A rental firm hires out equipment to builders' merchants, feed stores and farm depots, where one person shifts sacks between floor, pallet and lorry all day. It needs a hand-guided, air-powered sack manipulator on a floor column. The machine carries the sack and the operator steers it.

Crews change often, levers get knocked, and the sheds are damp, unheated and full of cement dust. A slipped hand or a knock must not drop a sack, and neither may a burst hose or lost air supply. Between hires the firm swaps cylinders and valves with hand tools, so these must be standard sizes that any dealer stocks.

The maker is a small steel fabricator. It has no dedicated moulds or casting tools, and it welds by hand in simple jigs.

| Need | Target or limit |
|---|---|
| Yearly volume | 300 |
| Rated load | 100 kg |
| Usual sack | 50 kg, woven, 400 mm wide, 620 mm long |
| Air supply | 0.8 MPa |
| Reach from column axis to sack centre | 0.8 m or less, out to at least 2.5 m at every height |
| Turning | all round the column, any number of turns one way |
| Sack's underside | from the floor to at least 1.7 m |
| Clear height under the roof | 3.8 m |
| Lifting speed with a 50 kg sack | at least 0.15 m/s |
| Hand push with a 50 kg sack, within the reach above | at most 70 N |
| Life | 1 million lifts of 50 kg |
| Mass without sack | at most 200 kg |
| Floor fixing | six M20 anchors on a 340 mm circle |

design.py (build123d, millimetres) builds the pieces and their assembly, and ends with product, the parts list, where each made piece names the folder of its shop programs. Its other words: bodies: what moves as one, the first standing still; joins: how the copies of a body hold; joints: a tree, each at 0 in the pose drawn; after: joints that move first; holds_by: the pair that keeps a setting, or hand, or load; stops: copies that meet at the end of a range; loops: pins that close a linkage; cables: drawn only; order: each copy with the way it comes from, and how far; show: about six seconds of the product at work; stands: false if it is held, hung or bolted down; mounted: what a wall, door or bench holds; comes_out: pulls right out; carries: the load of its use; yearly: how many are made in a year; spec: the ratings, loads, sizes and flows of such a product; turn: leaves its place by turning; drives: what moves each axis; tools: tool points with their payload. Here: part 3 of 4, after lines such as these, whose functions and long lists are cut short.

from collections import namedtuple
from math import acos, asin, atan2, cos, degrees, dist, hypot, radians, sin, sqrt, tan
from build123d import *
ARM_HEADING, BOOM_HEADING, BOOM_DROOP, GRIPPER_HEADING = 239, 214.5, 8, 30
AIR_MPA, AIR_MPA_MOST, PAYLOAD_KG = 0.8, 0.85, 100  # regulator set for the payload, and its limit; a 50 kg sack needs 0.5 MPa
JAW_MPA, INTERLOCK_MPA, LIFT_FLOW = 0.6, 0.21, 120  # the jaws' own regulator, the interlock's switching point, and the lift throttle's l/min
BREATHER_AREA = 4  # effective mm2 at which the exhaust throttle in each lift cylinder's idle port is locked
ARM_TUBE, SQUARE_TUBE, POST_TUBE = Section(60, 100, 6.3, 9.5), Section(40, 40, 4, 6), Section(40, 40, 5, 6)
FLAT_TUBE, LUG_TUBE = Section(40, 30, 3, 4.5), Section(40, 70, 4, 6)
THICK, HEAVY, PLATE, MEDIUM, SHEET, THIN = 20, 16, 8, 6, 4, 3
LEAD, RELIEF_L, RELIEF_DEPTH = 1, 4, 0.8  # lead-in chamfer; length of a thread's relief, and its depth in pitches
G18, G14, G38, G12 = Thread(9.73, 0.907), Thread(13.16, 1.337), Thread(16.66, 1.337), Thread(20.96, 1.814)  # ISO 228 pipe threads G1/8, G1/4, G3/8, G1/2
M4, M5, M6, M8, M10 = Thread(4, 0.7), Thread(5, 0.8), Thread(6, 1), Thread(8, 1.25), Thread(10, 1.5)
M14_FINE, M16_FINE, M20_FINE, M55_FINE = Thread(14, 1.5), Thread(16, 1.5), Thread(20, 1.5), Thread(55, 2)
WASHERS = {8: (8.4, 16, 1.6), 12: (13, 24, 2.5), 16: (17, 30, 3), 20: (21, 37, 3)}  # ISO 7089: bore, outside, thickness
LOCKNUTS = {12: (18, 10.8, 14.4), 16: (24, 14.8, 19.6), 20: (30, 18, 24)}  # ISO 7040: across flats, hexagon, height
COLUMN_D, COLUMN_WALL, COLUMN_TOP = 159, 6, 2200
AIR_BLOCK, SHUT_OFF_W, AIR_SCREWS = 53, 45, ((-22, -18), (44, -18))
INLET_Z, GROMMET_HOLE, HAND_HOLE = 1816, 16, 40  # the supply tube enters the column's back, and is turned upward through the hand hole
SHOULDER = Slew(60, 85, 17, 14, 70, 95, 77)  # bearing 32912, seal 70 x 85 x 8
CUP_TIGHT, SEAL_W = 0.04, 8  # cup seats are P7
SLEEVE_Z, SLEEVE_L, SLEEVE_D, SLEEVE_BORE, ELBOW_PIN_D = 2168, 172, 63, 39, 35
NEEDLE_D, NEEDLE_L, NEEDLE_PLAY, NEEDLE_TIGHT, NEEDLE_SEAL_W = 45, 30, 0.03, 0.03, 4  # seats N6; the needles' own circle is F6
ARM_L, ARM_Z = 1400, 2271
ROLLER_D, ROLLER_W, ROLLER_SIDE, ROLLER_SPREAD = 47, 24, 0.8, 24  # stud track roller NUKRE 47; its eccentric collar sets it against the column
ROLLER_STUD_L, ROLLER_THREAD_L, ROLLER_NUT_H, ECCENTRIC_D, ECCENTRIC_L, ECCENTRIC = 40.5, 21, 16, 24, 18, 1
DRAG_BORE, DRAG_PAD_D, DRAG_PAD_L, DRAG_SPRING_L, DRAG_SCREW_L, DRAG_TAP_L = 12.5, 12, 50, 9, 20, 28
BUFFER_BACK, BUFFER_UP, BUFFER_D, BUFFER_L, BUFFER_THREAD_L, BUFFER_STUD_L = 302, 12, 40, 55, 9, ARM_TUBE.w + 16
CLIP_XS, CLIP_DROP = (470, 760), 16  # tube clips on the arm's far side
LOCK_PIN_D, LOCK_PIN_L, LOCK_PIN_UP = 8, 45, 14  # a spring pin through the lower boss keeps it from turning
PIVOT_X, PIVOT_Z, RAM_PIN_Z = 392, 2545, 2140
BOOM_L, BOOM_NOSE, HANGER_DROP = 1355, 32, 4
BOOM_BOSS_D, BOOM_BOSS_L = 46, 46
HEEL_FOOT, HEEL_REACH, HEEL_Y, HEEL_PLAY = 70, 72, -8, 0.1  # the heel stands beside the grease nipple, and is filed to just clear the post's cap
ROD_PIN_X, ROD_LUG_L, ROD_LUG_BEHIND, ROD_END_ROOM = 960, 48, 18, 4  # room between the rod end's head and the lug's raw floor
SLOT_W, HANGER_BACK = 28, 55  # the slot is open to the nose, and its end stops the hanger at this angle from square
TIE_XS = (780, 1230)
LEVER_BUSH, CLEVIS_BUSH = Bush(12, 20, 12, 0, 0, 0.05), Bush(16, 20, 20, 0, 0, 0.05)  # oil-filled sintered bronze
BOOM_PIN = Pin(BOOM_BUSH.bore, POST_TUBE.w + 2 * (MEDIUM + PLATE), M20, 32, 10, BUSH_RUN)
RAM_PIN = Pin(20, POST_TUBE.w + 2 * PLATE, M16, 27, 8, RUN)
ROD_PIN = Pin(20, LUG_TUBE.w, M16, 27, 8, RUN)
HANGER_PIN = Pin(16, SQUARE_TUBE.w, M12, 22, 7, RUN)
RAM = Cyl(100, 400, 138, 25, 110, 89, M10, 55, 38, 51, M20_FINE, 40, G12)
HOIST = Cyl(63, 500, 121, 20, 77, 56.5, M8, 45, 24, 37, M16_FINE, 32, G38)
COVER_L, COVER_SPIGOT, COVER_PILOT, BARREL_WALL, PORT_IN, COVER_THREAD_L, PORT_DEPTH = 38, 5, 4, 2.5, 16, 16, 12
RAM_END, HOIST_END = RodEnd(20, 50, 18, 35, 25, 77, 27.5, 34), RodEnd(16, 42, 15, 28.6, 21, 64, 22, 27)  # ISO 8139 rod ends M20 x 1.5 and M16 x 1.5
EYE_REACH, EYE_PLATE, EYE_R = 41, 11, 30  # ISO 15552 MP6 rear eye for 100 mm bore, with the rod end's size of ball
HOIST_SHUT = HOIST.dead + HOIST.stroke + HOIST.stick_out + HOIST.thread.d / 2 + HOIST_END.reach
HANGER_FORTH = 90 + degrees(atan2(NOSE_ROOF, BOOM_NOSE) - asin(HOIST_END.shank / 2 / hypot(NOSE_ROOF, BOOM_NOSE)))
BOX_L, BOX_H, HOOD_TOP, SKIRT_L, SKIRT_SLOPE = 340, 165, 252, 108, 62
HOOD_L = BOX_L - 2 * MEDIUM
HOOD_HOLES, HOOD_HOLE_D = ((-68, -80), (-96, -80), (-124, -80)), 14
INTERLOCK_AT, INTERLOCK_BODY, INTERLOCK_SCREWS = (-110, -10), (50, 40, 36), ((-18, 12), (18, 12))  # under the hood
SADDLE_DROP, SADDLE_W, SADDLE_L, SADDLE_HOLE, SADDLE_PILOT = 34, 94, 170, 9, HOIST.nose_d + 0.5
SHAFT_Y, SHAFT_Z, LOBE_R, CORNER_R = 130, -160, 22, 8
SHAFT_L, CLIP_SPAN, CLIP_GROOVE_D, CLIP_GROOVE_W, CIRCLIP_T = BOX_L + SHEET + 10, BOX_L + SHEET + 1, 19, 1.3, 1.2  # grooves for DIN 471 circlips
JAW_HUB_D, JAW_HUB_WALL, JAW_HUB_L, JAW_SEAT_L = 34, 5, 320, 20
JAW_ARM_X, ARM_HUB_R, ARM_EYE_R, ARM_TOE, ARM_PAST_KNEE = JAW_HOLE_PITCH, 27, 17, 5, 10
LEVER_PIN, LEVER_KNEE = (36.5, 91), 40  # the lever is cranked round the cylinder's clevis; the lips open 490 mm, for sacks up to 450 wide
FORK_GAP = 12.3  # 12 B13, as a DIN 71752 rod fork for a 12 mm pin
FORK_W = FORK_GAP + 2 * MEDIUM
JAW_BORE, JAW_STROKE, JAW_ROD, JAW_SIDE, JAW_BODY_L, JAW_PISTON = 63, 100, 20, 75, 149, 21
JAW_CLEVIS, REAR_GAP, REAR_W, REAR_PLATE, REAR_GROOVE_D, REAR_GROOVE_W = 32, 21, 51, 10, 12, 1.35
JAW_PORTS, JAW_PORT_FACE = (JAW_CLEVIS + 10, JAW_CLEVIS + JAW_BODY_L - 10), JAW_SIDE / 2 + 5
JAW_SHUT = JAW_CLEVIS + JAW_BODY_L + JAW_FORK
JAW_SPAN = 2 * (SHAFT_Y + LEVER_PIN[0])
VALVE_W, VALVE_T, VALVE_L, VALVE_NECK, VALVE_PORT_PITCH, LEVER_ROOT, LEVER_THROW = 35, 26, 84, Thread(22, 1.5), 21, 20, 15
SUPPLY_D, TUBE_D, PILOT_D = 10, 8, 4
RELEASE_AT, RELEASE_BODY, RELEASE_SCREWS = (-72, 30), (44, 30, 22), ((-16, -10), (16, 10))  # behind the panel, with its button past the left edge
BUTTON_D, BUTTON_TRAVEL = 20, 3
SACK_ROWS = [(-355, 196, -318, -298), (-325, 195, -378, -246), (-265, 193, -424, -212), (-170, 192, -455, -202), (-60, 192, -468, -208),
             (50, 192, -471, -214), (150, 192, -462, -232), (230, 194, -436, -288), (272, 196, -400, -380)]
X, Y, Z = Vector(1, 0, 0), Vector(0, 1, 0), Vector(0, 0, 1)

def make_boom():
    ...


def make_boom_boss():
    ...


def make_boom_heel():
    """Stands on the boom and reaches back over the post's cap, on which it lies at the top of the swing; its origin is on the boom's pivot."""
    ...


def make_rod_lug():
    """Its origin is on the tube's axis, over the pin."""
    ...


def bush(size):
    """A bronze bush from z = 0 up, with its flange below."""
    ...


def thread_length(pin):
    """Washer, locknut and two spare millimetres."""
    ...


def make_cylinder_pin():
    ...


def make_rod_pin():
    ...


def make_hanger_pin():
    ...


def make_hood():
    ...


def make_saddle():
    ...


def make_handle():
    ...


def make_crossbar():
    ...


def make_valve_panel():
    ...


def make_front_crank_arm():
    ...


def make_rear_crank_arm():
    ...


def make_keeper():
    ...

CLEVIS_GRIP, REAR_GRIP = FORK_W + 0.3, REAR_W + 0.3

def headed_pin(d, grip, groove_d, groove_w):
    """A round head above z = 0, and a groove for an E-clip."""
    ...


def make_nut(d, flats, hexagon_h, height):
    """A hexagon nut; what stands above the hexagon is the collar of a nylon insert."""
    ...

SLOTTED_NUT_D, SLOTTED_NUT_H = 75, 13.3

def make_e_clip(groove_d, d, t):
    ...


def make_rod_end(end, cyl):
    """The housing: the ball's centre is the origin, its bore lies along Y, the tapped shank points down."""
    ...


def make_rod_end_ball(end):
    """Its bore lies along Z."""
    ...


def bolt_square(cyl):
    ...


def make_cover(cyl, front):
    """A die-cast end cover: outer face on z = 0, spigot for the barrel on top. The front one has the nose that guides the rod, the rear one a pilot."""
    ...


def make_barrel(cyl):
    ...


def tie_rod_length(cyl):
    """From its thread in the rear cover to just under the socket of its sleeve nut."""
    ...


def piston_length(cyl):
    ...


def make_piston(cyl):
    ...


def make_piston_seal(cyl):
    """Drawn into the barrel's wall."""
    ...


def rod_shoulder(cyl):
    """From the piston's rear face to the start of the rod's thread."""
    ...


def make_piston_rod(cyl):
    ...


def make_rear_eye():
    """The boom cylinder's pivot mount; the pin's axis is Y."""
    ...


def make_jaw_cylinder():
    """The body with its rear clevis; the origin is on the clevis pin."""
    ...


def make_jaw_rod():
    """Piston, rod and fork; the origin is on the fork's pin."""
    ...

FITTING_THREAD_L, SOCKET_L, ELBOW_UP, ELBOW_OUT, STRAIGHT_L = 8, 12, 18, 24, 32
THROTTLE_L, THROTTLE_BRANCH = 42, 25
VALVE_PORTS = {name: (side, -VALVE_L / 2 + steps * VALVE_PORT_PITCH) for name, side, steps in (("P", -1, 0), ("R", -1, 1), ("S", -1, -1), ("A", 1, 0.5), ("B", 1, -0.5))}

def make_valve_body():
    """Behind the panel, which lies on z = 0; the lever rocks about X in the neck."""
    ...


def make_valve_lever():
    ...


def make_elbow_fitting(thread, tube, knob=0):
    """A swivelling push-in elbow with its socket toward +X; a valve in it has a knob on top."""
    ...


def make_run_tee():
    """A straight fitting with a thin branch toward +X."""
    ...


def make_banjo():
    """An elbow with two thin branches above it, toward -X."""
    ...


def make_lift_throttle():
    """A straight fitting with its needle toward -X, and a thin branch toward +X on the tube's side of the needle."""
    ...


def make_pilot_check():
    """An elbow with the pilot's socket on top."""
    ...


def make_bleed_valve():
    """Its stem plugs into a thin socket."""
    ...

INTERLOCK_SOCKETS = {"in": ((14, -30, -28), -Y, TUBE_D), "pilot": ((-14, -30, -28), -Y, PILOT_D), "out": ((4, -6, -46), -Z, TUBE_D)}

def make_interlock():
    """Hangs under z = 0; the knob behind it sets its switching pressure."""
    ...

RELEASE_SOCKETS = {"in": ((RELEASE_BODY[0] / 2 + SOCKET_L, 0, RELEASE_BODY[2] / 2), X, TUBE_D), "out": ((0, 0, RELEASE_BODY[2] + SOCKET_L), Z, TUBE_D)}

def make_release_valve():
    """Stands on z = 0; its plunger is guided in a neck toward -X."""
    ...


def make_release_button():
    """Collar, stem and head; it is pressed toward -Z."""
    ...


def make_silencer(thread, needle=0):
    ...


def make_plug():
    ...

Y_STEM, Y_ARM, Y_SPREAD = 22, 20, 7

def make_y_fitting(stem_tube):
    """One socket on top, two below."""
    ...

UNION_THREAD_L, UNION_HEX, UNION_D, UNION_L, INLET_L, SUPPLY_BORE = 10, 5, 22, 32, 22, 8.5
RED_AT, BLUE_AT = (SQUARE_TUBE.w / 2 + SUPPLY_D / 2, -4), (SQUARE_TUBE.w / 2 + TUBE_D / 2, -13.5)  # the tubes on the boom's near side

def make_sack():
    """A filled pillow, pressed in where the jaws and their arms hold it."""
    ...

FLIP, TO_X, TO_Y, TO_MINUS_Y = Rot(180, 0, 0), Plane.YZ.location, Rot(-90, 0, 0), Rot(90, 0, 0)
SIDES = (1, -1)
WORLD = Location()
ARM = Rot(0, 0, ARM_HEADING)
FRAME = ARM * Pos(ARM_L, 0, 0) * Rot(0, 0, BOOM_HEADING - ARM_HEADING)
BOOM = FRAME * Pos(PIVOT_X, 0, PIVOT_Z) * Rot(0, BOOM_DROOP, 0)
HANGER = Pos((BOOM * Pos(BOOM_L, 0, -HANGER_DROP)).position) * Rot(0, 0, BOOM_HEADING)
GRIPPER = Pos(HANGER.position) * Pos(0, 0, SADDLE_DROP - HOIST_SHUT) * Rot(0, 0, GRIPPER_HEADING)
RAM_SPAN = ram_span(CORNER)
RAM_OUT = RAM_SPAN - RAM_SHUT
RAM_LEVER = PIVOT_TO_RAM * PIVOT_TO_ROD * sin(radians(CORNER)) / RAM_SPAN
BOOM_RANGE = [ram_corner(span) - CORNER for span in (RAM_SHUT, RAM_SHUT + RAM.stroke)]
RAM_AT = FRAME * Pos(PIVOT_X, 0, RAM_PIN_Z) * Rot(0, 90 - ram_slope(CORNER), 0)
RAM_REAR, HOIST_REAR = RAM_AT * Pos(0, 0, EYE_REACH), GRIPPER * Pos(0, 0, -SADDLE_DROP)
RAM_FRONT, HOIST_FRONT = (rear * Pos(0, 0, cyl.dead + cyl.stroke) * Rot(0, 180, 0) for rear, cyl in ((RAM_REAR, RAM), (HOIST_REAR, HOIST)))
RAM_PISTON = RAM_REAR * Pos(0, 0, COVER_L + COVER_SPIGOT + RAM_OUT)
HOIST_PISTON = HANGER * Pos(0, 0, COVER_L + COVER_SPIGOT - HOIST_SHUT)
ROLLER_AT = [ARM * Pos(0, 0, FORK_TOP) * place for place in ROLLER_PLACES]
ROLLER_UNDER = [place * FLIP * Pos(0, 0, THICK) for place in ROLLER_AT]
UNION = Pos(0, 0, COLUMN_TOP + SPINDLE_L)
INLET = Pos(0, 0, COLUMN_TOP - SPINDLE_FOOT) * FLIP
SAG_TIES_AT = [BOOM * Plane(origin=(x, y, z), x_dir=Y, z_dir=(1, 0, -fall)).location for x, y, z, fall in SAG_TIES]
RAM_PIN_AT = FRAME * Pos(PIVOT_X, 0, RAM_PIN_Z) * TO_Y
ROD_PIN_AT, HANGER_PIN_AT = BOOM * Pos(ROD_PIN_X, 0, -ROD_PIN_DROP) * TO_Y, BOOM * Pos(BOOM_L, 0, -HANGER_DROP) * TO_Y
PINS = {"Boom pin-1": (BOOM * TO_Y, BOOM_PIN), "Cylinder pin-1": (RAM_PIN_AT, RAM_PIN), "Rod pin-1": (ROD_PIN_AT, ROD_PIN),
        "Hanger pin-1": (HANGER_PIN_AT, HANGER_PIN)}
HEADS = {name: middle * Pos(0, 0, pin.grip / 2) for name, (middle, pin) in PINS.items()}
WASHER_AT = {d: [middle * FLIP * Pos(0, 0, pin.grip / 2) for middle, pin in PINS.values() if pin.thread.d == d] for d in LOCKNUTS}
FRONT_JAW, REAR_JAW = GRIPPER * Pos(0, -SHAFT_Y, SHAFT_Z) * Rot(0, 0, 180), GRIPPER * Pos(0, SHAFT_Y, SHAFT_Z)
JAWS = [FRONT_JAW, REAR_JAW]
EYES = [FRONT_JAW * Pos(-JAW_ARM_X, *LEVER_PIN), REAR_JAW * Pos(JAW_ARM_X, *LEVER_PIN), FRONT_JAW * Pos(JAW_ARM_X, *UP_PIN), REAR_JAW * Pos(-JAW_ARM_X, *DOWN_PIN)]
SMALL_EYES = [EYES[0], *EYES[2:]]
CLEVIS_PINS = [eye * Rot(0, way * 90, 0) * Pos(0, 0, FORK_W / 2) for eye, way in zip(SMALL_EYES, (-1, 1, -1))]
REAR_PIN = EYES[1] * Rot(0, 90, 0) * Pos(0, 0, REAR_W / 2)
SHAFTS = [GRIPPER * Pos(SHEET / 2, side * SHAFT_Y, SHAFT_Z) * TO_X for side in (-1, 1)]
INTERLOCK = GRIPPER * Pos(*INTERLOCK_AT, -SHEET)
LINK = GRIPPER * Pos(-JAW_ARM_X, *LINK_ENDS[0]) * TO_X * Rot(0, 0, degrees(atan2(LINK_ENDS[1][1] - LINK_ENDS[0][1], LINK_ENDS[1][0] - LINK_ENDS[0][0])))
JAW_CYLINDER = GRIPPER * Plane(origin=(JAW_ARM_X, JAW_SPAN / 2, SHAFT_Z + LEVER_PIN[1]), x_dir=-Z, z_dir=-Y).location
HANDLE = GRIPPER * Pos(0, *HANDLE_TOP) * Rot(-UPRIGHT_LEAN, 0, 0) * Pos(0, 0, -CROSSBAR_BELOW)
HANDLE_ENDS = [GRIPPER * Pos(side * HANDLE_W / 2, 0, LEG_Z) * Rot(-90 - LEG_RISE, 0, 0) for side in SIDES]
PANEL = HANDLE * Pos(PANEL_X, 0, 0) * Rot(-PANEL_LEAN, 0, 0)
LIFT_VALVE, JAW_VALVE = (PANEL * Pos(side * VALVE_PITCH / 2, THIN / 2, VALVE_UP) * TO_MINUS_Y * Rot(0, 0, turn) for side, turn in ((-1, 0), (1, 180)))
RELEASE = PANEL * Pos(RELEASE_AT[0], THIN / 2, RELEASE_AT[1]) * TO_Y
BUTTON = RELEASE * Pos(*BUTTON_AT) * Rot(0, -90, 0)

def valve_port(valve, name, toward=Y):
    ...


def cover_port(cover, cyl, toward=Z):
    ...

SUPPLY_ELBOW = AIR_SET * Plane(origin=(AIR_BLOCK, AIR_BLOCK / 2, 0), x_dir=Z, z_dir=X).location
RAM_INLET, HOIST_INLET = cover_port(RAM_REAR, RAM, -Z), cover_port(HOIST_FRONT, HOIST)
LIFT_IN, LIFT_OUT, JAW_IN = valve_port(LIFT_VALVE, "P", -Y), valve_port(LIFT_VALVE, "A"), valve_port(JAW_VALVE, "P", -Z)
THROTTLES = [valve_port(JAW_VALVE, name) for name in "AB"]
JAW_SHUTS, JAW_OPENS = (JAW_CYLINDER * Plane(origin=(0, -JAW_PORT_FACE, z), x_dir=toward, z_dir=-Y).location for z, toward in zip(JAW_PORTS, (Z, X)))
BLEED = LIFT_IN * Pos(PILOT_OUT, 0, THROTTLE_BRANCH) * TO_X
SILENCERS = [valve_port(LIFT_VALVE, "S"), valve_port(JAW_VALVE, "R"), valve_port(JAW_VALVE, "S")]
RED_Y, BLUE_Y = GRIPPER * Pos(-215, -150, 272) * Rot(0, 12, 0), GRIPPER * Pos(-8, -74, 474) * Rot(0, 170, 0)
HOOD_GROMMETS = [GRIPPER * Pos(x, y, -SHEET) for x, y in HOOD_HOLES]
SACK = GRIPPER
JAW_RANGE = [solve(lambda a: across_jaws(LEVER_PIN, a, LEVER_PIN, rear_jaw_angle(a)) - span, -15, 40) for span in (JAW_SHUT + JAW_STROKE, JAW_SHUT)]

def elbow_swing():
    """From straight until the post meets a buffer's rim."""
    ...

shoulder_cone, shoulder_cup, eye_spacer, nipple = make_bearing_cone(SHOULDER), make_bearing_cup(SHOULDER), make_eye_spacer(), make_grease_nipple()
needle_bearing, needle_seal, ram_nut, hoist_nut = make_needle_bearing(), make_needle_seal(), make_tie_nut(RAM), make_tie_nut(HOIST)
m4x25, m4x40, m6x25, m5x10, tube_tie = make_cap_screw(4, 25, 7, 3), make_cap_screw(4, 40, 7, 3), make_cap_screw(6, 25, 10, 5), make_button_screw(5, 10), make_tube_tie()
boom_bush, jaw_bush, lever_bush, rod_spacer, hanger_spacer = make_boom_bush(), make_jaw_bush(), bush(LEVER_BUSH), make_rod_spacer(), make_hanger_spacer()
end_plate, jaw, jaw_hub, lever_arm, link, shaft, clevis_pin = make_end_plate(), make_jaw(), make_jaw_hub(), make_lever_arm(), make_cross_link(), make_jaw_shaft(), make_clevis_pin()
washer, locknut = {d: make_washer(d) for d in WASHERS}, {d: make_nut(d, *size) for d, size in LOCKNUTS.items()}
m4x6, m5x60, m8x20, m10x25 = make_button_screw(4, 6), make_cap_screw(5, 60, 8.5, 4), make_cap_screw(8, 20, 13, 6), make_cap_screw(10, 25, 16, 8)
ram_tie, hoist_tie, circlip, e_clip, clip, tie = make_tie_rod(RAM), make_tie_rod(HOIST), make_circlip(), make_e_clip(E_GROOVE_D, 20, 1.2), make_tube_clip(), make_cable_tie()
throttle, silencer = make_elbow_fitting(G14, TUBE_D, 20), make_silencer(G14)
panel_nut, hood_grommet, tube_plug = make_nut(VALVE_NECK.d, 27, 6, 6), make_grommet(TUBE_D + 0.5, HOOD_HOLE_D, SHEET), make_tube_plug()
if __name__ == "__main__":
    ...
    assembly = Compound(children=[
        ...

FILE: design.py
        HEADS["Cylinder pin-1"] * make_cylinder_pin(),  # Cylinder pin-1
        *[RAM_PIN_AT * side * Pos(0, 0, RAM_END.ball_w / 2) * eye_spacer for side in (WORLD, FLIP)],  # Eye spacer
        BOOM * make_boom(),  # Boom-1
        BOOM * Pos(0, BOOM_BOSS_L / 2, 0) * TO_MINUS_Y * make_boom_boss(),  # Boom boss-1
        *[BOOM * Rot(side * 90, 0, 0) * Pos(0, 0, -BOOM_BOSS_L / 2) * boom_bush for side in SIDES],  # Boom bush
        BOOM * Pos(0, 0, BOOM_BOSS_D / 2) * nipple,  # Grease nipple-3
        BOOM * Pos(ROD_PIN_X, 0, -(SQUARE_TUBE.h + LUG_TUBE.h) / 2) * make_rod_lug(),  # Rod lug-1
        BOOM * Pos(0, HEEL_Y, 0) * TO_MINUS_Y * make_boom_heel(),  # Boom heel-1
        HEADS["Rod pin-1"] * make_rod_pin(),  # Rod pin-1
        HEADS["Hanger pin-1"] * make_hanger_pin(),  # Hanger pin-1
        *[ROD_PIN_AT * side * Pos(0, 0, RAM_END.ball_w / 2) * rod_spacer for side in (WORLD, FLIP)],  # Rod spacer
        *[HANGER_PIN_AT * side * Pos(0, 0, HOIST_END.ball_w / 2) * hanger_spacer for side in (WORLD, FLIP)],  # Hanger spacer
        *[place * washer[20] for place in WASHER_AT[20] + ROLLER_UNDER],  # Washer M20
        *[place * washer[16] for place in WASHER_AT[16]],  # Washer M16
        *[place * washer[12] for place in WASHER_AT[12]],  # Washer M12
        *[place * Pos(0, 0, WASHERS[20][2]) * locknut[20] for place in WASHER_AT[20]],  # Locknut M20
        *[place * Pos(0, 0, WASHERS[16][2]) * locknut[16] for place in WASHER_AT[16]],  # Locknut M16
        *[place * Pos(0, 0, WASHERS[12][2]) * locknut[12] for place in WASHER_AT[12]],  # Locknut M12
        *[BOOM * Pos(x, 0, 0) * TO_X * tie for x in TIE_XS],  # Cable tie
        *[place * tube_tie for place in SAG_TIES_AT],  # Tube tie
        RAM_AT * make_rear_eye(),  # Rear eye-1
        RAM_PIN_AT * make_rod_end_ball(RAM_END),  # Rear eye ball-1
        *[RAM_REAR * Pos(x, y, -EYE_PLATE) * FLIP * m10x25 for x, y in bolt_square(RAM)],  # Eye screw
        RAM_REAR * make_cover(RAM, False),  # Boom cylinder rear cover-1
        RAM_FRONT * make_cover(RAM, True),  # Boom cylinder front cover-1
        RAM_REAR * Pos(0, 0, COVER_L) * make_barrel(RAM),  # Boom cylinder barrel-1
        *[RAM_REAR * Pos(x, y, COVER_L - COVER_THREAD_L) * ram_tie for x, y in bolt_square(RAM)],  # Boom cylinder tie rod
        *[RAM_FRONT * Pos(x, y, 0) * ram_nut for x, y in bolt_square(RAM)],  # Boom cylinder tie nut
        RAM_PISTON * make_piston(RAM),  # Boom cylinder piston-1
        RAM_PISTON * make_piston_seal(RAM),  # Boom cylinder piston seal-1
        RAM_PISTON * make_piston_rod(RAM),  # Boom cylinder rod-1
        RAM_PISTON * Pos(0, 0, rod_shoulder(RAM)) * make_nut(20, 30, 10, 10),  # Jam nut M20-1
        RAM_AT * Pos(0, 0, RAM_SPAN) * make_rod_end(RAM_END, RAM),  # Boom rod end-1
        ROD_PIN_AT * make_rod_end_ball(RAM_END),  # Boom rod end ball-1
        RAM_INLET * make_elbow_fitting(G12, TUBE_D, 22),  # Boom holding valve-1
        cover_port(RAM_FRONT, RAM) * make_silencer(G12, 16),  # Boom breather-1
        HANGER * make_rod_end(HOIST_END, HOIST),  # Hanger rod end-1
        HANGER_PIN_AT * make_rod_end_ball(HOIST_END),  # Hanger rod end ball-1
        HOIST_PISTON * Pos(0, 0, rod_shoulder(HOIST)) * make_nut(16, 24, 8, 8),  # Jam nut M16-1
        HOIST_PISTON * make_piston(HOIST),  # Hoist cylinder piston-1
        HOIST_PISTON * make_piston_seal(HOIST),  # Hoist cylinder piston seal-1
        HOIST_PISTON * make_piston_rod(HOIST),  # Hoist cylinder rod-1
        HOIST_REAR * make_cover(HOIST, False),  # Hoist cylinder rear cover-1
        HOIST_FRONT * make_cover(HOIST, True),  # Hoist cylinder front cover-1
        HOIST_REAR * Pos(0, 0, COVER_L) * make_barrel(HOIST),  # Hoist cylinder barrel-1
        *[HOIST_REAR * Pos(x, y, COVER_L - COVER_THREAD_L) * hoist_tie for x, y in bolt_square(HOIST)],  # Hoist cylinder tie rod
        *[HOIST_FRONT * Pos(x, y, 0) * hoist_nut for x, y in bolt_square(HOIST)],  # Hoist cylinder tie nut
        HOIST_INLET * make_elbow_fitting(G38, TUBE_D, 20),  # Hoist holding valve-1
        cover_port(HOIST_REAR, HOIST) * make_silencer(G38, 16),  # Hoist breather-1
        *[HOIST_REAR * Pos(x, y, -SHEET) * FLIP * washer[8] for x, y in bolt_square(HOIST)],  # Washer M8
        *[HOIST_REAR * Pos(x, y, -SHEET - WASHERS[8][2]) * FLIP * m8x20 for x, y in bolt_square(HOIST)],  # Saddle screw
        GRIPPER * make_hood(),  # Hood-1
        GRIPPER * make_saddle(),  # Saddle-1
        *[GRIPPER * Pos(x, 0, 0) * TO_X * end_plate for x in (HOOD_L / 2, -BOX_L / 2)],  # End plate
        *[place * hood_grommet for place in HOOD_GROMMETS],  # Hood grommet
        INTERLOCK * make_interlock(),  # Interlock valve-1
        *[INTERLOCK * Pos(x, y, -INTERLOCK_BODY[2]) * FLIP * m4x40 for x, y in INTERLOCK_SCREWS],  # Interlock screw
        GRIPPER * make_handle(),  # Handle-1
        *[place * tube_plug for place in HANDLE_ENDS],  # Handle plug
        HANDLE * make_crossbar(),  # Crossbar-1
        PANEL * make_valve_panel(),  # Valve panel-1
        LIFT_VALVE * make_valve_body(),  # Lift valve-1
        LIFT_VALVE * Pos(0, 0, LEVER_ROOT) * make_valve_lever(),  # Lift valve lever-1
        JAW_VALVE * make_valve_body(),  # Jaw valve-1
        JAW_VALVE * Pos(0, 0, LEVER_ROOT) * Rot(LEVER_THROW, 0, 0) * make_valve_lever(),  # Jaw valve lever-1
        *[valve * Pos(0, 0, THIN) * panel_nut for valve in (LIFT_VALVE, JAW_VALVE)],  # Panel nut
        RELEASE * make_release_valve(),  # Release valve-1
        BUTTON * make_release_button(),  # Release valve button-1
        *[RELEASE * Pos(x, y, RELEASE_BODY[2]) * m4x25 for x, y in RELEASE_SCREWS],  # Release valve screw
        LIFT_IN * make_lift_throttle(),  # Lift throttle-1
        JAW_OPENS * make_run_tee(),  # Run tee-1
        BLEED * make_bleed_valve(),  # Bleed valve-1
        LIFT_OUT * make_banjo(),  # Banjo-1
        valve_port(LIFT_VALVE, "R") * make_silencer(G14, 16),  # Lowering throttle-1
        JAW_IN * make_elbow_fitting(G14, TUBE_D, 26),  # Jaw regulator-1
        *[place * throttle for place in THROTTLES],  # Throttle
        JAW_SHUTS * make_pilot_check(),  # Jaw holding valve-1
        *[place * silencer for place in SILENCERS],  # Silencer
        valve_port(LIFT_VALVE, "B") * make_plug(),  # Plug-1
        RED_Y * make_y_fitting(SUPPLY_D),  # Supply Y-1
        BLUE_Y * make_y_fitting(TUBE_D),  # Lift Y-1
        *[place * jaw for place in JAWS],  # Jaw
        *[place * TO_X * jaw_hub for place in JAWS],  # Jaw hub
        *[place * FLIP * Pos(0, 0, JAW_HUB_D / 2) * nipple for place in JAWS],  # Grease nipple
        *[place * Pos(x - PLATE / 2, 0, 0) * TO_X * lever_arm for place, x in zip(JAWS, (-JAW_ARM_X, JAW_ARM_X))],  # Lever arm
        FRONT_JAW * Pos(JAW_ARM_X - PLATE / 2, 0, 0) * TO_X * make_front_crank_arm(),  # Front crank arm-1
        REAR_JAW * Pos(-JAW_ARM_X - PLATE / 2, 0, 0) * TO_X * make_rear_crank_arm(),  # Rear crank arm-1
        *[place * Rot(0, side * 90, 0) * Pos(0, 0, -JAW_HUB_L / 2) * jaw_bush for place in JAWS for side in SIDES],  # Jaw bush
        *[eye * TO_X * Pos(0, 0, -LEVER_BUSH.length / 2) * lever_bush for eye in SMALL_EYES],  # Lever bush
        EYES[1] * TO_X * Pos(0, 0, -CLEVIS_BUSH.length / 2) * bush(CLEVIS_BUSH),  # Clevis bush-1
        *[place * shaft for place in SHAFTS],  # Jaw shaft
        GRIPPER * Pos(BOX_L / 2, 0, SHAFT_Z) * TO_X * make_keeper(),  # Keeper-1

        *[place * Rot(0, 0, 90) * side * Pos(0, 0, CLIP_SPAN / 2) * circlip for place in SHAFTS for side in (WORLD, FLIP)],  # Circlip
        *[LINK * Pos(0, 0, z) * link for z in (FORK_GAP / 2, -FORK_W / 2)],  # Cross link
        *[place * clevis_pin for place in CLEVIS_PINS],  # Clevis pin
        *[place * FLIP * Pos(0, 0, CLEVIS_GRIP) * e_clip for place in CLEVIS_PINS],  # E-clip
        REAR_PIN * headed_pin(CLEVIS_BUSH.bore, REAR_GRIP, REAR_GROOVE_D, REAR_GROOVE_W),  # Rear clevis pin-1
        REAR_PIN * FLIP * Pos(0, 0, REAR_GRIP) * make_e_clip(REAR_GROOVE_D, 23, 1.3),  # Rear E-clip-1
        JAW_CYLINDER * make_jaw_cylinder(),  # Jaw cylinder-1
        JAW_CYLINDER * Pos(0, 0, JAW_SPAN) * make_jaw_rod(),  # Jaw cylinder rod-1
        SACK * make_sack(),  # Sack-1
    ])


# ================================================================ the product
RED, BLACK, ZINC = "#cf1a1c paint", "#24272c paint", "zinc steel"
S235, S355, C45, ALLOY, BRONZE = "mild steel S235", "structural steel S355", "steel C45", "alloy steel 42CrMo4", "phosphor bronze"
RED_TUBE, BLUE_TUBE = "#e0504a plastic", "#3f86d0 plastic"


def point(place, *xyz):
    return [round(v, 3) for v in (place * Pos(*(xyz or (0, 0, 0)))).position]


def way(place, along):
    return [round(v, 6) for v in (place * Pos(along)).position - place.position]


def copies(name, *numbers):
    return [f"{name}-{n}" for n in numbers]


def made(material, finish, *names, **words):
    return {name: {"folder": name.lower().replace(" ", "_"), "material": material, "finish": finish, **words} for name in names}


def bought(name, finish, material, grams, *threads, **words):
    return {"bought": name, "finish": finish, "material": material, "grams": grams, **({"threads": list(threads)} if threads else {}), **words}


def thread(male, size, start, along, length):
    return {"male": male, "d": size.d, "pitch": size.pitch, "from": list(start), "to": list(Vector(start) + along * length)}


def stem(size, length=FITTING_THREAD_L):
    return thread(True, size, (0, 0, 0), -Z, length)


def cylinder_parts(name, cyl, grams):
    """The parts of one bought tie-rod cylinder; grams: rear cover, front cover, barrel, tie rod, piston, seal, rod, tie nut."""
    unit = f"pneumatic tie-rod cylinder ISO 15552, {cyl.bore} x {cyl.stroke}, cushioned, 1 MPa"
    port = thread(False, cyl.port, (0, -cyl.side / 2, PORT_IN), Y, PORT_DEPTH)
    mounts, ties = ([thread(False, cyl.screw, (x, y, z), along, COVER_THREAD_L) for x, y in bolt_square(cyl)] for z, along in ((0, Z), (COVER_L, -Z)))
    ends = [thread(True, cyl.screw, (0, 0, z), along, COVER_THREAD_L) for z, along in ((0, Z), (tie_rod_length(cyl), -Z))]
    return {f"{name} rear cover": bought(unit, "black paint", "aluminium A380", grams[0], port, *mounts, *ties),
            f"{name} front cover": bought(unit, "black paint", "aluminium A380", grams[1], port),
            f"{name} barrel": bought(unit, "#d5d8dc paint", "aluminium 6063-T6", grams[2]),
            f"{name} tie rod": bought(unit, ZINC, C45, grams[3], *ends),
            f"{name} tie nut": bought(unit, ZINC, C45, grams[7], thread(False, cyl.screw, (0, 0, COVER_THREAD_L), -Z, COVER_THREAD_L - cyl.screw.d / 2)),
            f"{name} piston": bought(unit, "aluminium", "aluminium 6061-T6", grams[4], thread(False, cyl.thread, (0, 0, 0), Z, piston_length(cyl))),
            f"{name} piston seal": bought(unit, "black rubber", "rubber NBR", grams[5]),
            f"{name} rod": bought(unit, "chrome", C45, grams[6], thread(True, cyl.thread, (0, 0, rod_shoulder(cyl)), Z, cyl.thread_l), thread(True, cyl.thread, (0, 0, 0), Z, piston_length(cyl)))}


def fixed_parts(name):
    return [f"{name} rear cover-1", f"{name} front cover-1", f"{name} barrel-1", *copies(f"{name} tie rod", 1, 2, 3, 4), *copies(f"{name} tie nut", 1, 2, 3, 4)]


def moving_parts(name):
    return [f"{name} piston-1", f"{name} piston seal-1", f"{name} rod-1"]


def valve_parts(name, unit):
    ports = [thread(False, G14, (side * VALVE_W / 2, 0, z), -X * side, 10) for side, z in VALVE_PORTS.values()]
    return {name: bought(unit, "dark grey paint", "aluminium 6061-T6", 190, thread(True, VALVE_NECK, (0, 0, 0), Z, 14), *ports),
            f"{name} lever": bought(unit, "black plastic", "PA6", 25)}


def slew_parts(name, joint, number, grams):
    unit = f"tapered roller bearing {number}, {joint.bore} x {joint.d} x {joint.width}"
    return {f"{name} bearing cone": bought(unit, "steel", "bearing steel 100Cr6", grams[0]),
            f"{name} bearing cup": bought(unit, "steel", "bearing steel 100Cr6", grams[1]),
            f"{name} seal": bought(f"radial shaft seal DIN 3760 {joint.seal_bore} x {joint.d} x {SEAL_W}", "black rubber", "rubber NBR", grams[2])}


def rod_end_parts(name, end, cyl, grams):
    unit = f"ball rod end ISO 8139 M{cyl.thread.d} x 1.5, {end.bore} mm pin, PTFE-lined"
    return {name: bought(unit, ZINC, C45, grams[0], thread(False, cyl.thread, (0, 0, -end.reach), Z, cyl.thread_l - 4)),
            f"{name} ball": bought(unit, "chrome", "bearing steel 100Cr6", grams[1])}


def put(names, place=None, along=Z, travel=60, **words):
    """A step of the order: the copies come in against a direction of that place."""
    return {"put": [names] if isinstance(names, str) else names, **({"from": way(place, along), "travel": travel} if place else {}), **words}


def group(name, *steps):
    return {"group": name, "steps": list(steps)}


def pinned(name, number):
    """A pivot pin, then its washer and locknut from the other side."""
    pin = PINS[name][1]
    return [put(name, HEADS[name], Z, pin.grip + 40), *(put(f"{part} M{pin.thread.d}-{number}", HEADS[name], -Z, 35) for part in ("Washer", "Locknut"))]


def jaw_steps(n, place, crank, crank_side, bushes):
    return group(f"jaw {n}", put(f"Jaw hub-{n}"), put(f"Lever arm-{n}", place, -X * crank_side, 80), put(crank, place, X * crank_side, 80), put(f"Jaw-{n}", place, Y),
                 put(f"Jaw bush-{2 * n - 1}", place, -X, 30), put(f"Jaw bush-{2 * n}", place, X, 30), put(bushes, place, X, 20), put(f"Grease nipple-{n + 3}", place, -Z, 15))


def hinge(name, on, moves, place, axis, limits=None, **words):
    return {"name": name, "type": "hinge", "on": on, "moves": moves, "at": point(place), "axis": way(place, axis), **({"range": [round(v, 2) for v in limits]} if limits else {}), **words}


def socket(fitting, *mouth, along=X):
    """A tube's end in a push-in socket: the point, and the way out of it."""
    return point(fitting * Pos(*mouth) * Pos(along * -6)), way(fitting, along)


def elbow_socket(fitting):
    return socket(fitting, ELBOW_OUT, 0, ELBOW_UP)


def valve_socket(valve, sockets, name):
    mouth, out, _ = sockets[name]
    return socket(valve, *mouth, along=out)


def interlock_socket(name):
    return valve_socket(INTERLOCK, INTERLOCK_SOCKETS, name)


def release_socket(name):
    return valve_socket(RELEASE, RELEASE_SOCKETS, name)


def y_socket(fitting, side=0):
    return socket(fitting, side * Y_SPREAD, 0, -Y_ARM, along=-Z) if side else socket(fitting, 0, 0, Y_STEM, along=Z)


def via(body, place, *points):
    """Points of a tube's way; three more numbers give its direction there."""
    return [[body, point(place, *p[:3]), way(place, Vector(p[3:]).normalized()) if p[3:] else None] for p in points]


def through_hood(n):
    return [(*HOOD_HOLES[n], z, 0, 0, -1) for z in (6, -SHEET)]


def tube(d, finish, first_body, first, stations, last_body, last):
    """A tube from socket to socket, which runs evenly through its stations."""
    through = [[first_body, *first], *stations, [last_body, last[0], [-v for v in last[1]]]]
    for before, here, after in zip(through, through[1:], through[2:]):
        if here[2] is None:
            even = (Vector(here[1]) - Vector(before[1])).normalized() + (Vector(after[1]) - Vector(here[1])).normalized()
            here[2] = [round(v, 4) for v in even.normalized()]
    return {"d": d, "finish": finish, "through": through}


def clamp_force(bore, rod=0, mpa=AIR_MPA):
    return 0.7854 * (bore**2 - rod**2) * mpa


TRACK_ROLLER = "stud track roller bearing NUKRE 47 with eccentric collar, M20 x 1.5"
JAW_UNIT = "compact pneumatic cylinder ISO 21287, 63 x 100, ports G1/8, with AB6 rear clevis and rod fork, 1 MPa"
EYE_UNIT = "rear eye with ball ISO 15552 MP6 for 100 mm bore, 20 mm pin, PTFE-lined"
AIR_UNIT = "air set G1/4: non-return inlet, lockable venting shut-off, 40 micron filter, 0.05 to 0.85 MPa reverse-flow regulator, gauge"
RELEASE_UNIT = "push-button valve 2/2, normally closed, spring return, free reverse flow, push-in 8"
UNION_UNIT = "rotary union G1/4, push-in 10, 1 MPa"
JAW_TORQUE = round(clamp_force(JAW_BORE, mpa=JAW_MPA) * LEVER_PIN[1] / 1000)
ELBOW_BENT = BOOM_HEADING - ARM_HEADING
OVER_LEVER = [Vector(0, 0, 33), Vector(0, -10, 20), Vector(0, -14, 52)]  # along the valve's neck, then along its tilted lever
SHOW_SLEW = 70
ELBOW_RANGE = [side * elbow_swing() - ELBOW_BENT for side in (-1, 1)]
HANGER_RANGE = [-HANGER_BACK - BOOM_DROOP, HANGER_FORTH - BOOM_DROOP]
SHOW_DROOP = int(10 * BOOM_RANGE[0]) / 10
SHOW_LOWER = int(PIVOT_Z - BOOM_L * sin(radians(BOOM_DROOP - SHOW_DROOP)) - HANGER_DROP - HOIST_SHUT + SADDLE_DROP + min(row[2] for row in SACK_ROWS)) - 2  # to the floor
SHOW_ROLL = round(SHOW_SLEW * COLUMN_D / ROLLER_D, 1)  # the rollers run on the column
FORWARD, BACKWARD = (1, 0, 0), (-1, 0, 0)

product = {
    "name": "Column-mounted pneumatic sack manipulator",
    "yearly": 300,
    "pieces": {
        **made(S235, RED, "Base flange", "Column", "Inlet cover", "Gusset", "Air bracket", "Post cap", "Packer", "Cheek", "Hub cap"),
        **made(S355, RED, "Inner arm", "Shoulder hub", "Elbow sleeve", "Strut", "Brace", "Brace tail", "Post", "Upper member", "Lower member", "Diagonal",
               "Upper boss", "Lower boss", "Boom", "Boom boss", "Boom heel", "Rod lug", "Column cap", "Roller plate", "Cylinder lug"),
        **made(ALLOY, "steel", "Spindle"),
        **made(ALLOY, RED, "Elbow pin"),
        **made("phenolic laminate", "#5a3a22 plastic", "Drag pad", "Drag washer"),
        **{name: made(C45, ZINC, name, threads=[thread(True, pin.thread, (0, 0, -pin.grip - RELIEF_L), -Z, thread_length(pin) - RELIEF_L)])[name]
           for name, pin in (("Boom pin", BOOM_PIN), ("Cylinder pin", RAM_PIN), ("Rod pin", ROD_PIN), ("Hanger pin", HANGER_PIN))},
        **made(C45, ZINC, "Jaw shaft", "Clevis pin"),
        **made(C45, RED, "Column head", "Seal ring"),
        **made(S235, ZINC, "Rod spacer", "Eye spacer", "Hanger spacer"),
        **made(BRONZE, "bronze", "Boom bush", "Jaw bush"),
        **made(S235, BLACK, "Hood", "Saddle", "End plate", "Handle", "Crossbar", "Valve panel", "Jaw hub", "Lever arm", "Front crank arm", "Rear crank arm", "Cross link", "Keeper"),
        **made(S355, BLACK, "Jaw"),
        **slew_parts("Shoulder", SHOULDER, 32912, (190, 95, 22)),
        "Elbow bearing": bought(f"needle roller bearing NK {ELBOW_PIN_D}/{NEEDLE_L}, {ELBOW_PIN_D} x {NEEDLE_D} x {NEEDLE_L}, without inner ring", "steel", "bearing steel 100Cr6", 106),
        "Elbow seal": bought(f"seal ring for needle bearings G {ELBOW_PIN_D} x {NEEDLE_D} x {NEEDLE_SEAL_W}", "black rubber", "rubber NBR", 4),
        **{name: bought(f"oil-filled sintered bronze bush {size.bore} x {size.d} x {size.length}", "bronze", "sintered bronze", grams)
           for name, size, grams in (("Lever bush", LEVER_BUSH, 16), ("Clevis bush", CLEVIS_BUSH, 15))},
        "Lock pin": bought(f"spring pin ISO 8752 {LOCK_PIN_D} x {LOCK_PIN_L}", "blackened steel", "spring steel", 10),
        "Drag spring": bought("stack of 12 disc springs 12 x 6.2 x 0.6, free length 11.4, 450 N at 9", "blackened steel", "spring steel", 5),
        "Drag screw": bought(f"socket set screw DIN 913 M14 x 1.5 x {DRAG_SCREW_L}", "blackened steel", C45, 19, stem(M14_FINE, DRAG_SCREW_L)),
        "Spindle nut": bought("slotted locknut GUK M55 x 2, with nylon insert", ZINC, C45, 170, thread(False, M55_FINE, (0, 0, 0), Z, SLOTTED_NUT_H)),
        "Roller stud": bought(TRACK_ROLLER, "steel", "bearing steel 100Cr6", 225, thread(True, M20_FINE, (0, 0, -ROLLER_STUD_L), Z, ROLLER_THREAD_L)),
        "Roller tyre": bought(TRACK_ROLLER, "steel", "bearing steel 100Cr6", 185),
        "Grease nipple": bought("flush grease nipple DIN 3405 A M6 x 1", ZINC, C45, 2, stem(M6, 6)),
        "Roller nut": bought("hexagon nut DIN 934 M20 x 1.5", ZINC, C45, 57, thread(False, M20_FINE, (0, 0, 0), Z, ROLLER_NUT_H)),
        **{name: bought(f"rubber buffer {BUFFER_D} x {BUFFER_L}, tapped M8", "#b81c1c rubber", "rubber NR", 100, thread(False, M8, (0, 0, 0), Z, BUFFER_THREAD_L))
           for name in ("Near buffer", "Far buffer")},
        **cylinder_parts("Boom cylinder", RAM, (920, 985, 1000, 305, 700, 10, 2110, 11)),
        **cylinder_parts("Hoist cylinder", HOIST, (380, 405, 760, 230, 240, 6, 1530, 9)),
        "Rear eye": bought(EYE_UNIT, "dark grey paint", "aluminium A380", 590),
        "Rear eye ball": bought(EYE_UNIT, "chrome", "bearing steel 100Cr6", 90),
        **rod_end_parts("Boom rod end", RAM_END, RAM, (290, 90)),
        **rod_end_parts("Hanger rod end", HOIST_END, HOIST, (160, 50)),
        "Jaw cylinder": bought(JAW_UNIT, "dark grey paint", "aluminium 6063-T6", 1350, *[thread(False, G18, (0, -JAW_PORT_FACE, z), Y, 10) for z in JAW_PORTS]),
        "Jaw cylinder rod": bought(JAW_UNIT, "chrome", C45, 600),
        "Rear clevis pin": bought("grooved pin 16 mm for an AB6 clevis", ZINC, C45, 95),
        "Air set": bought(AIR_UNIT, "dark grey paint", "aluminium A380", 620, thread(False, G14, (AIR_BLOCK, AIR_BLOCK / 2, 0), -X, 10)),
        "Filter bowl": bought(AIR_UNIT, "clear", "PC", 40),
        "Union stem": bought(UNION_UNIT, "nickel", "brass C360", 21, stem(G14, UNION_THREAD_L)),
        "Inlet fitting": bought("straight push-in fitting G1/4 x 10", "nickel", "brass C360", 22, stem(G14)),
        "Union head": bought(UNION_UNIT, "nickel", "brass C360", 50),
        **valve_parts("Lift valve", "hand lever valve 5/3, closed centre, spring centred, G1/4"),
        **valve_parts("Jaw valve", "hand lever valve 5/3, closed centre, detent at one end, spring return from the other, G1/4"),
        "Panel nut": bought("valve panel nut M22 x 1.5", "nickel", "brass C360", 12, thread(False, VALVE_NECK, (0, 0, 0), Z, 6)),
        "Boom holding valve": bought("adjustable hose-burst valve, elbow G1/2, push-in 8", "black plastic", "brass C360", 75, stem(G12)),
        "Hoist holding valve": bought("adjustable hose-burst valve, elbow G3/8, push-in 8", "black plastic", "brass C360", 55, stem(G38)),
        "Supply elbow": bought("push-in elbow G1/4 x 10", "black plastic", "brass C360", 26, stem(G14)),
        "Jaw regulator": bought(f"miniature pressure regulator, elbow G1/4, push-in 8, relieving, locked at {JAW_MPA} MPa", "black plastic", "brass C360", 55, stem(G14)),
        "Lift throttle": bought(f"meter-in one-way throttle, straight G1/4, push-in 8, branch 4, locked at {LIFT_FLOW} l/min", "black plastic", "brass C360", 40, stem(G14)),
        "Release valve": bought(RELEASE_UNIT, "dark grey paint", "aluminium 6061-T6", 80),
        "Release valve button": bought(RELEASE_UNIT, "black plastic", "PA6", 4),
        "Throttle": bought("one-way throttle, elbow G1/4 x 8", "black plastic", "brass C360", 34, stem(G14)),
        "Run tee": bought("push-in run tee G1/8 x 8, branch 4", "nickel", "brass C360", 22, stem(G18)),
        "Banjo": bought("triple banjo G1/4, push-in 8, 4 and 4", "black plastic", "brass C360", 48, stem(G14)),
        "Bleed valve": bought("plug-in non-return valve 4 mm with 0.8 mm orifice, tube to stem", "black plastic", "PBT-GF30", 5),
        "Interlock valve": bought(f"air-piloted 2/2 valve, normally open, free reverse flow, set to switch at {INTERLOCK_MPA} MPa, push-in 8, pilot 4", "dark grey paint", "aluminium 6061-T6", 170),
        "Jaw holding valve": bought("pilot-operated check valve with hand release, elbow G1/8, push-in 8, pilot 4", "black plastic", "brass C360", 36, stem(G18)),
        "Lowering throttle": bought("sintered silencer with exhaust throttle G1/4", "brass", "brass C360", 20, stem(G14)),
        "Silencer": bought("sintered silencer G1/4", "brass", "brass C360", 10, stem(G14)),
        "Boom breather": bought(f"sintered silencer with exhaust throttle G1/2, locked at {BREATHER_AREA} mm2", "brass", "brass C360", 45, stem(G12)),
        "Hoist breather": bought(f"sintered silencer with exhaust throttle G3/8, locked at {BREATHER_AREA} mm2", "brass", "brass C360", 30, stem(G38)),
        "Plug": bought("blanking plug G1/4", "nickel", "brass C360", 15, stem(G14)),
        "Supply Y": bought("push-in Y 10 to 2 x 8", "black plastic", "PBT-GF30", 14),
        "Lift Y": bought("push-in Y 8", "black plastic", "PBT-GF30", 12),
        "Column grommet": bought("grommet 10 x 16 x 6", "black rubber", "rubber NBR", 2),
        "Hood grommet": bought("grommet 8 x 14 x 4", "black rubber", "rubber NBR", 1),
        "Cap grommet": bought("grommet 22 x 30 x 4", "black rubber", "rubber NBR", 3),
        "Handle plug": bought("ribbed plug for 20 x 2 tube", "black plastic", "HDPE", 2),
        "Tube clip": bought("P-clip for 10 mm tube", "black plastic", "PA6", 2),
        "Cable tie": bought("cable tie 7.6 x 250", "white plastic", "PA6", 2, flexible=True),
        "Tube tie": bought("cable tie 4.8 x 100", "white plastic", "PA6", 1, flexible=True),
        "Circlip": bought("circlip DIN 471 20 x 1.2", "blackened steel", "spring steel", 1.3, flexible=True),
        "E-clip": {"bought": "DIN6799 10"}, "Rear E-clip": {"bought": "DIN6799 12"}, "Interlock screw": {"bought": "ISO4762 M4x40"},
        "Air set screw": {"bought": "ISO4762 M5x60"}, "Clip screw": {"bought": "ISO7380 M4x6"}, "Cover screw": {"bought": "ISO7380 M5x10"},
        "Buffer stud": {"bought": f"ROD M8x{BUFFER_STUD_L}"}, "Cap screw": {"bought": "ISO4762 M6x25"}, "Release valve screw": {"bought": "ISO4762 M4x25"},
        "Eye screw": {"bought": "ISO4762 M10x25"}, "Saddle screw": {"bought": "ISO4762 M8x20"},
        "Jam nut M20": {"bought": "ISO4035 M20x1.5"}, "Jam nut M16": {"bought": "ISO4035 M16x1.5"},
        **{f"Washer M{d}": {"bought": f"ISO7089 M{d}"} for d in WASHERS},
        **{f"Locknut M{d}": {"bought": f"ISO7040 M{d}"} for d in LOCKNUTS},
        "Sack": bought("woven sack of cement, 50 kg", "#d2d0cc fabric", "fabric", 50000, prop=True),
    },
    "bodies": {
        "column": ["Base flange-1", "Column-1"],
        "arm": ["Inner arm-1", "Shoulder hub-1", "Hub cap-1", "Cap grommet-1", "Union head-1", "Elbow sleeve-1", "Strut-1", "Brace-1", "Brace tail-1", "Roller plate-1",
                "Buffer stud-1", "Near buffer-1", "Far buffer-1", "Drag pad-1", "Drag spring-1", "Drag screw-1",
                *copies("Roller stud", 1, 2), *copies("Washer M20", 2, 3), *copies("Roller nut", 1, 2),
                *copies("Shoulder bearing cup", 1, 2), *copies("Elbow bearing", 1, 2), *copies("Elbow seal", 1, 2), "Drag washer-1", "Shoulder seal-1",
                *copies("Grease nipple", 1, 2), *copies("Tube clip", 1, 2), *copies("Clip screw", 1, 2)],
        "near roller": ["Roller tyre-1"],
        "far roller": ["Roller tyre-2"],
        "frame": ["Post-1", "Post cap-1", "Upper member-1", "Lower member-1", "Diagonal-1", "Upper boss-1", "Lower boss-1", "Elbow pin-1", "Lock pin-1",
                  "Rear eye ball-1", *copies("Eye spacer", 1, 2), *copies("Packer", 1, 2), *copies("Cheek", 1, 2), *copies("Cylinder lug", 1, 2),
                  "Boom pin-1", "Washer M20-1", "Locknut M20-1", "Cylinder pin-1", "Washer M16-1", "Locknut M16-1"],
        "boom": ["Boom-1", "Boom boss-1", "Boom heel-1", "Grease nipple-3", "Rod lug-1", "Rod pin-1", "Washer M16-2", "Locknut M16-2", "Boom rod end ball-1", "Hanger pin-1", "Washer M12-1",
                 "Locknut M12-1", "Hanger rod end ball-1", *copies("Boom bush", 1, 2), *copies("Rod spacer", 1, 2), *copies("Hanger spacer", 1, 2), *copies("Cable tie", 1, 2),
                 *copies("Tube tie", 1, 2)],
        "boom barrel": [*fixed_parts("Boom cylinder"), "Rear eye-1", *copies("Eye screw", 1, 2, 3, 4), "Boom holding valve-1", "Boom breather-1"],
        "boom rod": [*moving_parts("Boom cylinder"), "Jam nut M20-1", "Boom rod end-1"],
        "hanger": [*moving_parts("Hoist cylinder"), "Jam nut M16-1", "Hanger rod end-1"],
        "gripper": ["Hood-1", "Saddle-1", "Handle-1", "Crossbar-1", "Valve panel-1", *copies("End plate", 1, 2), *copies("Hood grommet", 1, 2, 3), *copies("Handle plug", 1, 2), *copies("Jaw shaft", 1, 2),
                    *copies("Circlip", 1, 2, 3, 4), *fixed_parts("Hoist cylinder"), "Hoist holding valve-1", "Hoist breather-1", *copies("Washer M8", 1, 2, 3, 4),
                    *copies("Saddle screw", 1, 2, 3, 4), "Lift valve-1", "Jaw valve-1", *copies("Panel nut", 1, 2), "Jaw regulator-1", "Banjo-1", *copies("Throttle", 1, 2),
                    "Keeper-1", "Interlock valve-1", *copies("Interlock screw", 1, 2), "Lift throttle-1", "Bleed valve-1", "Lowering throttle-1",
                    "Release valve-1", *copies("Release valve screw", 1, 2),
                    *copies("Silencer", 1, 2, 3), "Plug-1", "Supply Y-1", "Lift Y-1"],  # the two Ys only hang in their tubes
        "lift lever": ["Lift valve lever-1"],
        "jaw lever": ["Jaw valve lever-1"],
        "release button": ["Release valve button-1"],
        "front jaw": ["Jaw-1", "Jaw hub-1", "Lever arm-1", "Front crank arm-1", *copies("Jaw bush", 1, 2), *copies("Lever bush", 1, 2), "Grease nipple-4"],
        "rear jaw": ["Jaw-2", "Jaw hub-2", "Lever arm-2", "Rear crank arm-1", *copies("Jaw bush", 3, 4), "Clevis bush-1", "Lever bush-3", "Grease nipple-5"],
        "cross link": [*copies("Cross link", 1, 2), *copies("Clevis pin", 2, 3), *copies("E-clip", 2, 3)],
        "jaw barrel": ["Jaw cylinder-1", "Rear clevis pin-1", "Rear E-clip-1", "Jaw holding valve-1", "Run tee-1"],
        "jaw rod": ["Jaw cylinder rod-1", "Clevis pin-1", "E-clip-1"],
        "sack": ["Sack-1"],
    },
    # Welds are MIG, made in jigs before the bores are finished and the paint goes on; their beads are not drawn
    # Every screw, stud and plain nut is set with medium threadlocker, and every fitting with thread sealant.
    # The hoist's jam nut is tightened to 100 N m; turning the gripper puts 5 N m through it.
    "joins": [
        *[[a, b, "weld"] for a, others in {
            "Base flange-1": ["Column-1", *copies("Gusset", 1, 2, 3, 4)],
            "Column-1": ["Column head-1", "Air bracket-1", *copies("Gusset", 1, 2, 3, 4)],
            "Inner arm-1": ["Shoulder hub-1", "Elbow sleeve-1", "Strut-1", "Brace tail-1"],
            "Strut-1": ["Brace-1", "Roller plate-1"],
            "Brace tail-1": ["Brace-1", "Elbow sleeve-1"],
            "Post-1": ["Upper member-1", "Lower member-1", "Diagonal-1", "Post cap-1", *copies("Packer", 1, 2), *copies("Cylinder lug", 1, 2)],
            "Upper member-1": ["Upper boss-1", "Diagonal-1"], "Lower member-1": ["Lower boss-1"],
            "Packer-1": ["Cheek-1"], "Packer-2": ["Cheek-2"],
            "Boom-1": ["Boom boss-1", "Rod lug-1", "Boom heel-1"], "Boom boss-1": ["Boom heel-1"],
            "Hood-1": ["Saddle-1", *copies("End plate", 1, 2)],
            "Handle-1": ["Crossbar-1", "Valve panel-1", *copies("End plate", 1, 2)], "Crossbar-1": ["Valve panel-1"],
            **{f"{part}-1": ["Lever arm-1", "Front crank arm-1"] for part in ("Jaw", "Jaw hub")},
            **{f"{part}-2": ["Lever arm-2", "Rear crank arm-1"] for part in ("Jaw", "Jaw hub")},
        }.items() for b in others],
        *[[a, b, "press"] for a, others in {
            "Shoulder hub-1": [*copies("Shoulder bearing cup", 1, 2), "Shoulder seal-1", "Hub cap-1"],
            "Column cap-1": ["Spindle-1"], "Elbow sleeve-1": [*copies("Elbow bearing", 1, 2), *copies("Elbow seal", 1, 2)],
            "Lower boss-1": ["Lock pin-1"], "Lift throttle-1": ["Bleed valve-1"],
            "Handle-1": copies("Handle plug", 1, 2), "Union head-1": ["Cap grommet-1"],
            "Boom boss-1": copies("Boom bush", 1, 2), "Jaw hub-1": copies("Jaw bush", 1, 2), "Jaw hub-2": copies("Jaw bush", 3, 4),
            "Lever arm-1": ["Lever bush-1"], "Lever arm-2": ["Clevis bush-1"], "Front crank arm-1": ["Lever bush-2"], "Rear crank arm-1": ["Lever bush-3"],
        }.items() for b in others],
        *[["Boom-1", tie, "tie"] for tie in copies("Cable tie", 1, 2)],
        *[[f"Jaw shaft-{(n + 1) // 2}", f"Circlip-{n}", "snap"] for n in (1, 2, 3, 4)],
    ],
    "joints": [
        hinge("shoulder", "column", "arm", Pos(0, 0, ARM_Z), Z, holds_by=["Drag pad-1", "Column head-1"]),
        *[hinge(name, "arm", name, place * Pos(0, 0, ROLLER_SIDE + ROLLER_W / 2), Z) for name, place in zip(("near roller", "far roller"), ROLLER_AT)],
        hinge("elbow", "arm", "frame", FRAME * Pos(0, 0, ARM_Z), Z, ELBOW_RANGE),
        hinge("boom", "frame", "boom", BOOM, -Y, BOOM_RANGE),
        hinge("boom cylinder swing", "frame", "boom barrel", RAM_AT, -Y),
        {"name": "boom cylinder stroke", "type": "slide", "on": "boom barrel", "moves": "boom rod", "at": point(RAM_FRONT), "axis": way(RAM_AT, Z), "range": [-RAM_OUT, RAM.stroke - RAM_OUT]},
        # Weight keeps the hanger plumb at every angle of the boom, and its ball also rocks 15 degrees to each side
        hinge("hanger", "boom", "hanger", HANGER, -Y, HANGER_RANGE, holds_by="load"),
        # The barrel turns on its piston without a stop; only the tubes limit it to half a turn each way
        {"name": "lift", "type": "turn-slide", "on": "hanger", "moves": "gripper", "at": point(HOIST_FRONT), "axis": [0, 0, 1], "range": {"slide": [-HOIST.stroke, 0], "turn": [-180, 180]}},
        hinge("jaws", "gripper", "front jaw", FRONT_JAW, X, JAW_RANGE),
        hinge("rear jaw", "gripper", "rear jaw", REAR_JAW, X),
        hinge("cross link", "front jaw", "cross link", EYES[2], X),
        hinge("jaw cylinder swing", "rear jaw", "jaw barrel", EYES[1], X),
        {"name": "jaw cylinder stroke", "type": "slide", "on": "jaw barrel", "moves": "jaw rod", "at": point(JAW_CYLINDER, 0, 0, JAW_CLEVIS + JAW_BODY_L), "axis": way(JAW_CYLINDER, Z),
         "range": [JAW_SHUT - JAW_SPAN, JAW_SHUT + JAW_STROKE - JAW_SPAN]},
        hinge("lift lever", "gripper", "lift lever", LIFT_VALVE * Pos(0, 0, LEVER_ROOT), -X, (-LEVER_THROW, LEVER_THROW), holds_by=["Lift valve-1", "Lift valve lever-1"]),
        hinge("jaw lever", "gripper", "jaw lever", JAW_VALVE * Pos(0, 0, LEVER_ROOT), X, (-2 * LEVER_THROW, 0), holds_by=["Jaw valve-1", "Jaw valve lever-1"]),
        {"name": "release button", "type": "slide", "on": "gripper", "moves": "release button", "at": point(BUTTON), "axis": way(BUTTON, -Z), "range": [0, BUTTON_TRAVEL],
         "holds_by": ["Release valve-1", "Release valve button-1"]},
        # The sack lies loose on the shut jaws and drops when they open
        {"name": "sack", "type": "slide", "on": "gripper", "moves": "sack", "at": point(SACK, 0, 0, -340), "axis": [0, 0, -1], "range": [0, SHOW_LOWER], "comes_out": True, "holds_by": "load", "after": {"jaws": round(JAW_RANGE[1], 2)}},
    ],
    "loops": [
        {"between": ["boom rod", "boom"], "at": point(ROD_PIN_AT), "axis": way(BOOM, Y)},
        {"between": ["cross link", "rear jaw"], "at": point(EYES[3]), "axis": way(GRIPPER, X)},
        {"between": ["jaw rod", "front jaw"], "at": point(EYES[0]), "axis": way(GRIPPER, X)},
    ],
    "stops": [
        *[{"joint": "elbow", "at": round(at, 2), "between": ["Post-1", buffer]} for at, buffer in zip(ELBOW_RANGE, ("Far buffer-1", "Near buffer-1"))],
        *[{"joint": "hanger", "at": round(at, 2), "between": ["Hanger rod end-1", "Boom-1"]} for at in HANGER_RANGE],
        # The boom cylinder's covers take its thrust at both ends; at the top the heel holds the boom when the cylinder is off
        {"joint": "boom", "at": round(BOOM_RANGE[0], 2), "between": ["Boom cylinder piston-1", "Boom cylinder rear cover-1"]},
        {"joint": "boom", "at": round(BOOM_RANGE[1], 2), "between": ["Boom heel-1", "Post cap-1"]},
    ],
    # With the payload hanging plumb, the boom asks 1,870 N m when level and 1,800 at the top, where its cylinder gives 2,400 and 2,140.
    "drives": [
        {"joint": "boom", "by": ["Boom cylinder barrel-1", "Boom cylinder piston-1"], "rated": round(clamp_force(RAM.bore) * RAM_LEVER / 1000),
         "peak": round(clamp_force(RAM.bore, mpa=AIR_MPA_MOST) * RAM_LEVER / 1000), "speed": 12},
        {"joint": "lift.slide", "by": ["Hoist cylinder barrel-1", "Hoist cylinder piston-1"], "rated": round(clamp_force(HOIST.bore, HOIST.rod)),
         "peak": round(clamp_force(HOIST.bore, HOIST.rod, AIR_MPA_MOST)), "speed": 300},
        {"joint": "jaws", "by": ["Jaw cylinder-1", "Jaw cylinder rod-1"], "rated": JAW_TORQUE, "peak": JAW_TORQUE, "speed": 30},
    ],
    "tools": [{"on": "Saddle-1", "at": point(GRIPPER, 0, 0, -340), "payload_kg": PAYLOAD_KG}],
    # There is nothing electric. One rail: shop air through the air set, 0.8 MPa, about 300 l/min, in red 1 MPa tube, through spindle and rotary union to the supply Y.
    #   The non-return valve in the air set's inlet keeps height and grip when the supply fails.
    # Lift valve (5/3, port B plugged): lift throttle, ports P and A, banjo, blue tube, lift Y, then the hoist cylinder's rod side and the boom cylinder's rear, each through
    #   a hose-burst valve. No throttle lies between the two, so they stand at one pressure: with the payload the hoist draws in at 0.47 MPa, and the boom
    #   rises from 0.47 to 0.67. Near the boom's lower stop either may move first; above that they work in turn.
    #   The lift throttle meters 120 l/min in: the gripper rises at 0.3 m/s empty, 0.17 with a 50 kg sack and 0.1 with the payload. The lowering throttle in port R lets
    #   any load sink at 0.2 m/s. The lever springs to its shut middle; the air's spring then runs a sack on by 35 to 65 mm, the empty gripper by 70 to 145.
    # Jaw valve (5/3, fed by the jaw regulator): the lever stays at 'shut', where port B, throttle and jaw holding valve feed the jaw cylinder's rear. From 'open' it springs to
    #   its shut middle, so no opening is ever stored. There port A, throttle, release valve and interlock valve feed the rod side, and the holding valve's pilot,
    #   without which the shut side can't vent.
    # Letting go takes two hands, the right on the lever and the left on the release button. That valve is shut at rest and needs no signal, so no burst tube, knock or
    #   swing of the lift's pressure opens the jaws, whatever the sack weighs.
    # The interlock is a second guard: a pilot from the banjo shuts it above 0.21 MPa, so that a heavy sack isn't let go while the lift still pulls on it. A 50 kg sack asks
    #   0.29 at rest and 0.24 or more while it sinks; the empty gripper asks 0.11 to 0.2, and opens at any height.
    # One line feeds each lift cylinder, and neither has a lock: if a sack tears away in the air, the gripper springs up, by some 700 mm after 50 kg. The locked breathers
    #   then hold back the air on each piston's idle side, which brakes it before its end cushion. It is worked at arm's length, and never leant over.
    # Stop and rescue: the shut-off on the column vents the rail. The lift air then leaves by the bleed valve from banjo to rail, the gripper sinks from any height
    #   in about a minute, and the holding valve keeps the jaws shut.
    "cables": [
        tube(SUPPLY_D, RED_TUBE, "column", elbow_socket(SUPPLY_ELBOW),
             via("column", WORLD, (60, 120, 1480), (14, 160, INLET_Z - 100), (0, 100, INLET_Z, 0, -1, 0), (0, 68, INLET_Z, 0, -1, 0), (0, 12, INLET_Z + 62, 0, -0.15, 1)),
             "column", socket(INLET, 0, 0, INLET_L, along=Z)),
        tube(SUPPLY_D, RED_TUBE, "arm", socket(UNION, 0, 0, UNION_L, along=Z),
             [*via("arm", ARM, (50, -5, 2392, 1, -0.1, 0), (300, -36, 2334), *[(x, -ARM_TUBE.w / 2 - SUPPLY_D / 2 - 2, ARM_Z, *FORWARD) for x in CLIP_XS],
                   (875, -135, 2270), (1010, -215, 2262), (1160, -150, 2264), (1300, -58, 2300)),  # this bow is the elbow's slack
              *via("frame", FRAME, (25, -52, 2400), (155, -12, 2505), (250, 22, 2556), (325, 48, 2528), (400, 52, 2484)),
              *[stop for tie in SAG_TIES_AT for stop in via("boom", tie, (0, 0, 0, 0, 0, 1))],
              *via("boom", BOOM, (575, 28, -34), *[(x, *RED_AT, *FORWARD) for x in TIE_XS[:1]], (1000, 27, -14), (TIE_XS[1], *RED_AT, *FORWARD)),
              *via("hanger", GRIPPER, (-24, -36, 643), (-165, -5, 592), (-300, 25, 584), (-435, -30, 618), (-395, -115, 630), (-275, -140, 602)),
              *via("gripper", GRIPPER, (-177, -145, 524), (-178, -150, 402))],
             "gripper", y_socket(RED_Y)),
        tube(TUBE_D, RED_TUBE, "gripper", y_socket(RED_Y, 1), via("gripper", GRIPPER, (-212, -166, 172)), "gripper", socket(LIFT_IN, 0, 0, THROTTLE_L, along=Z)),
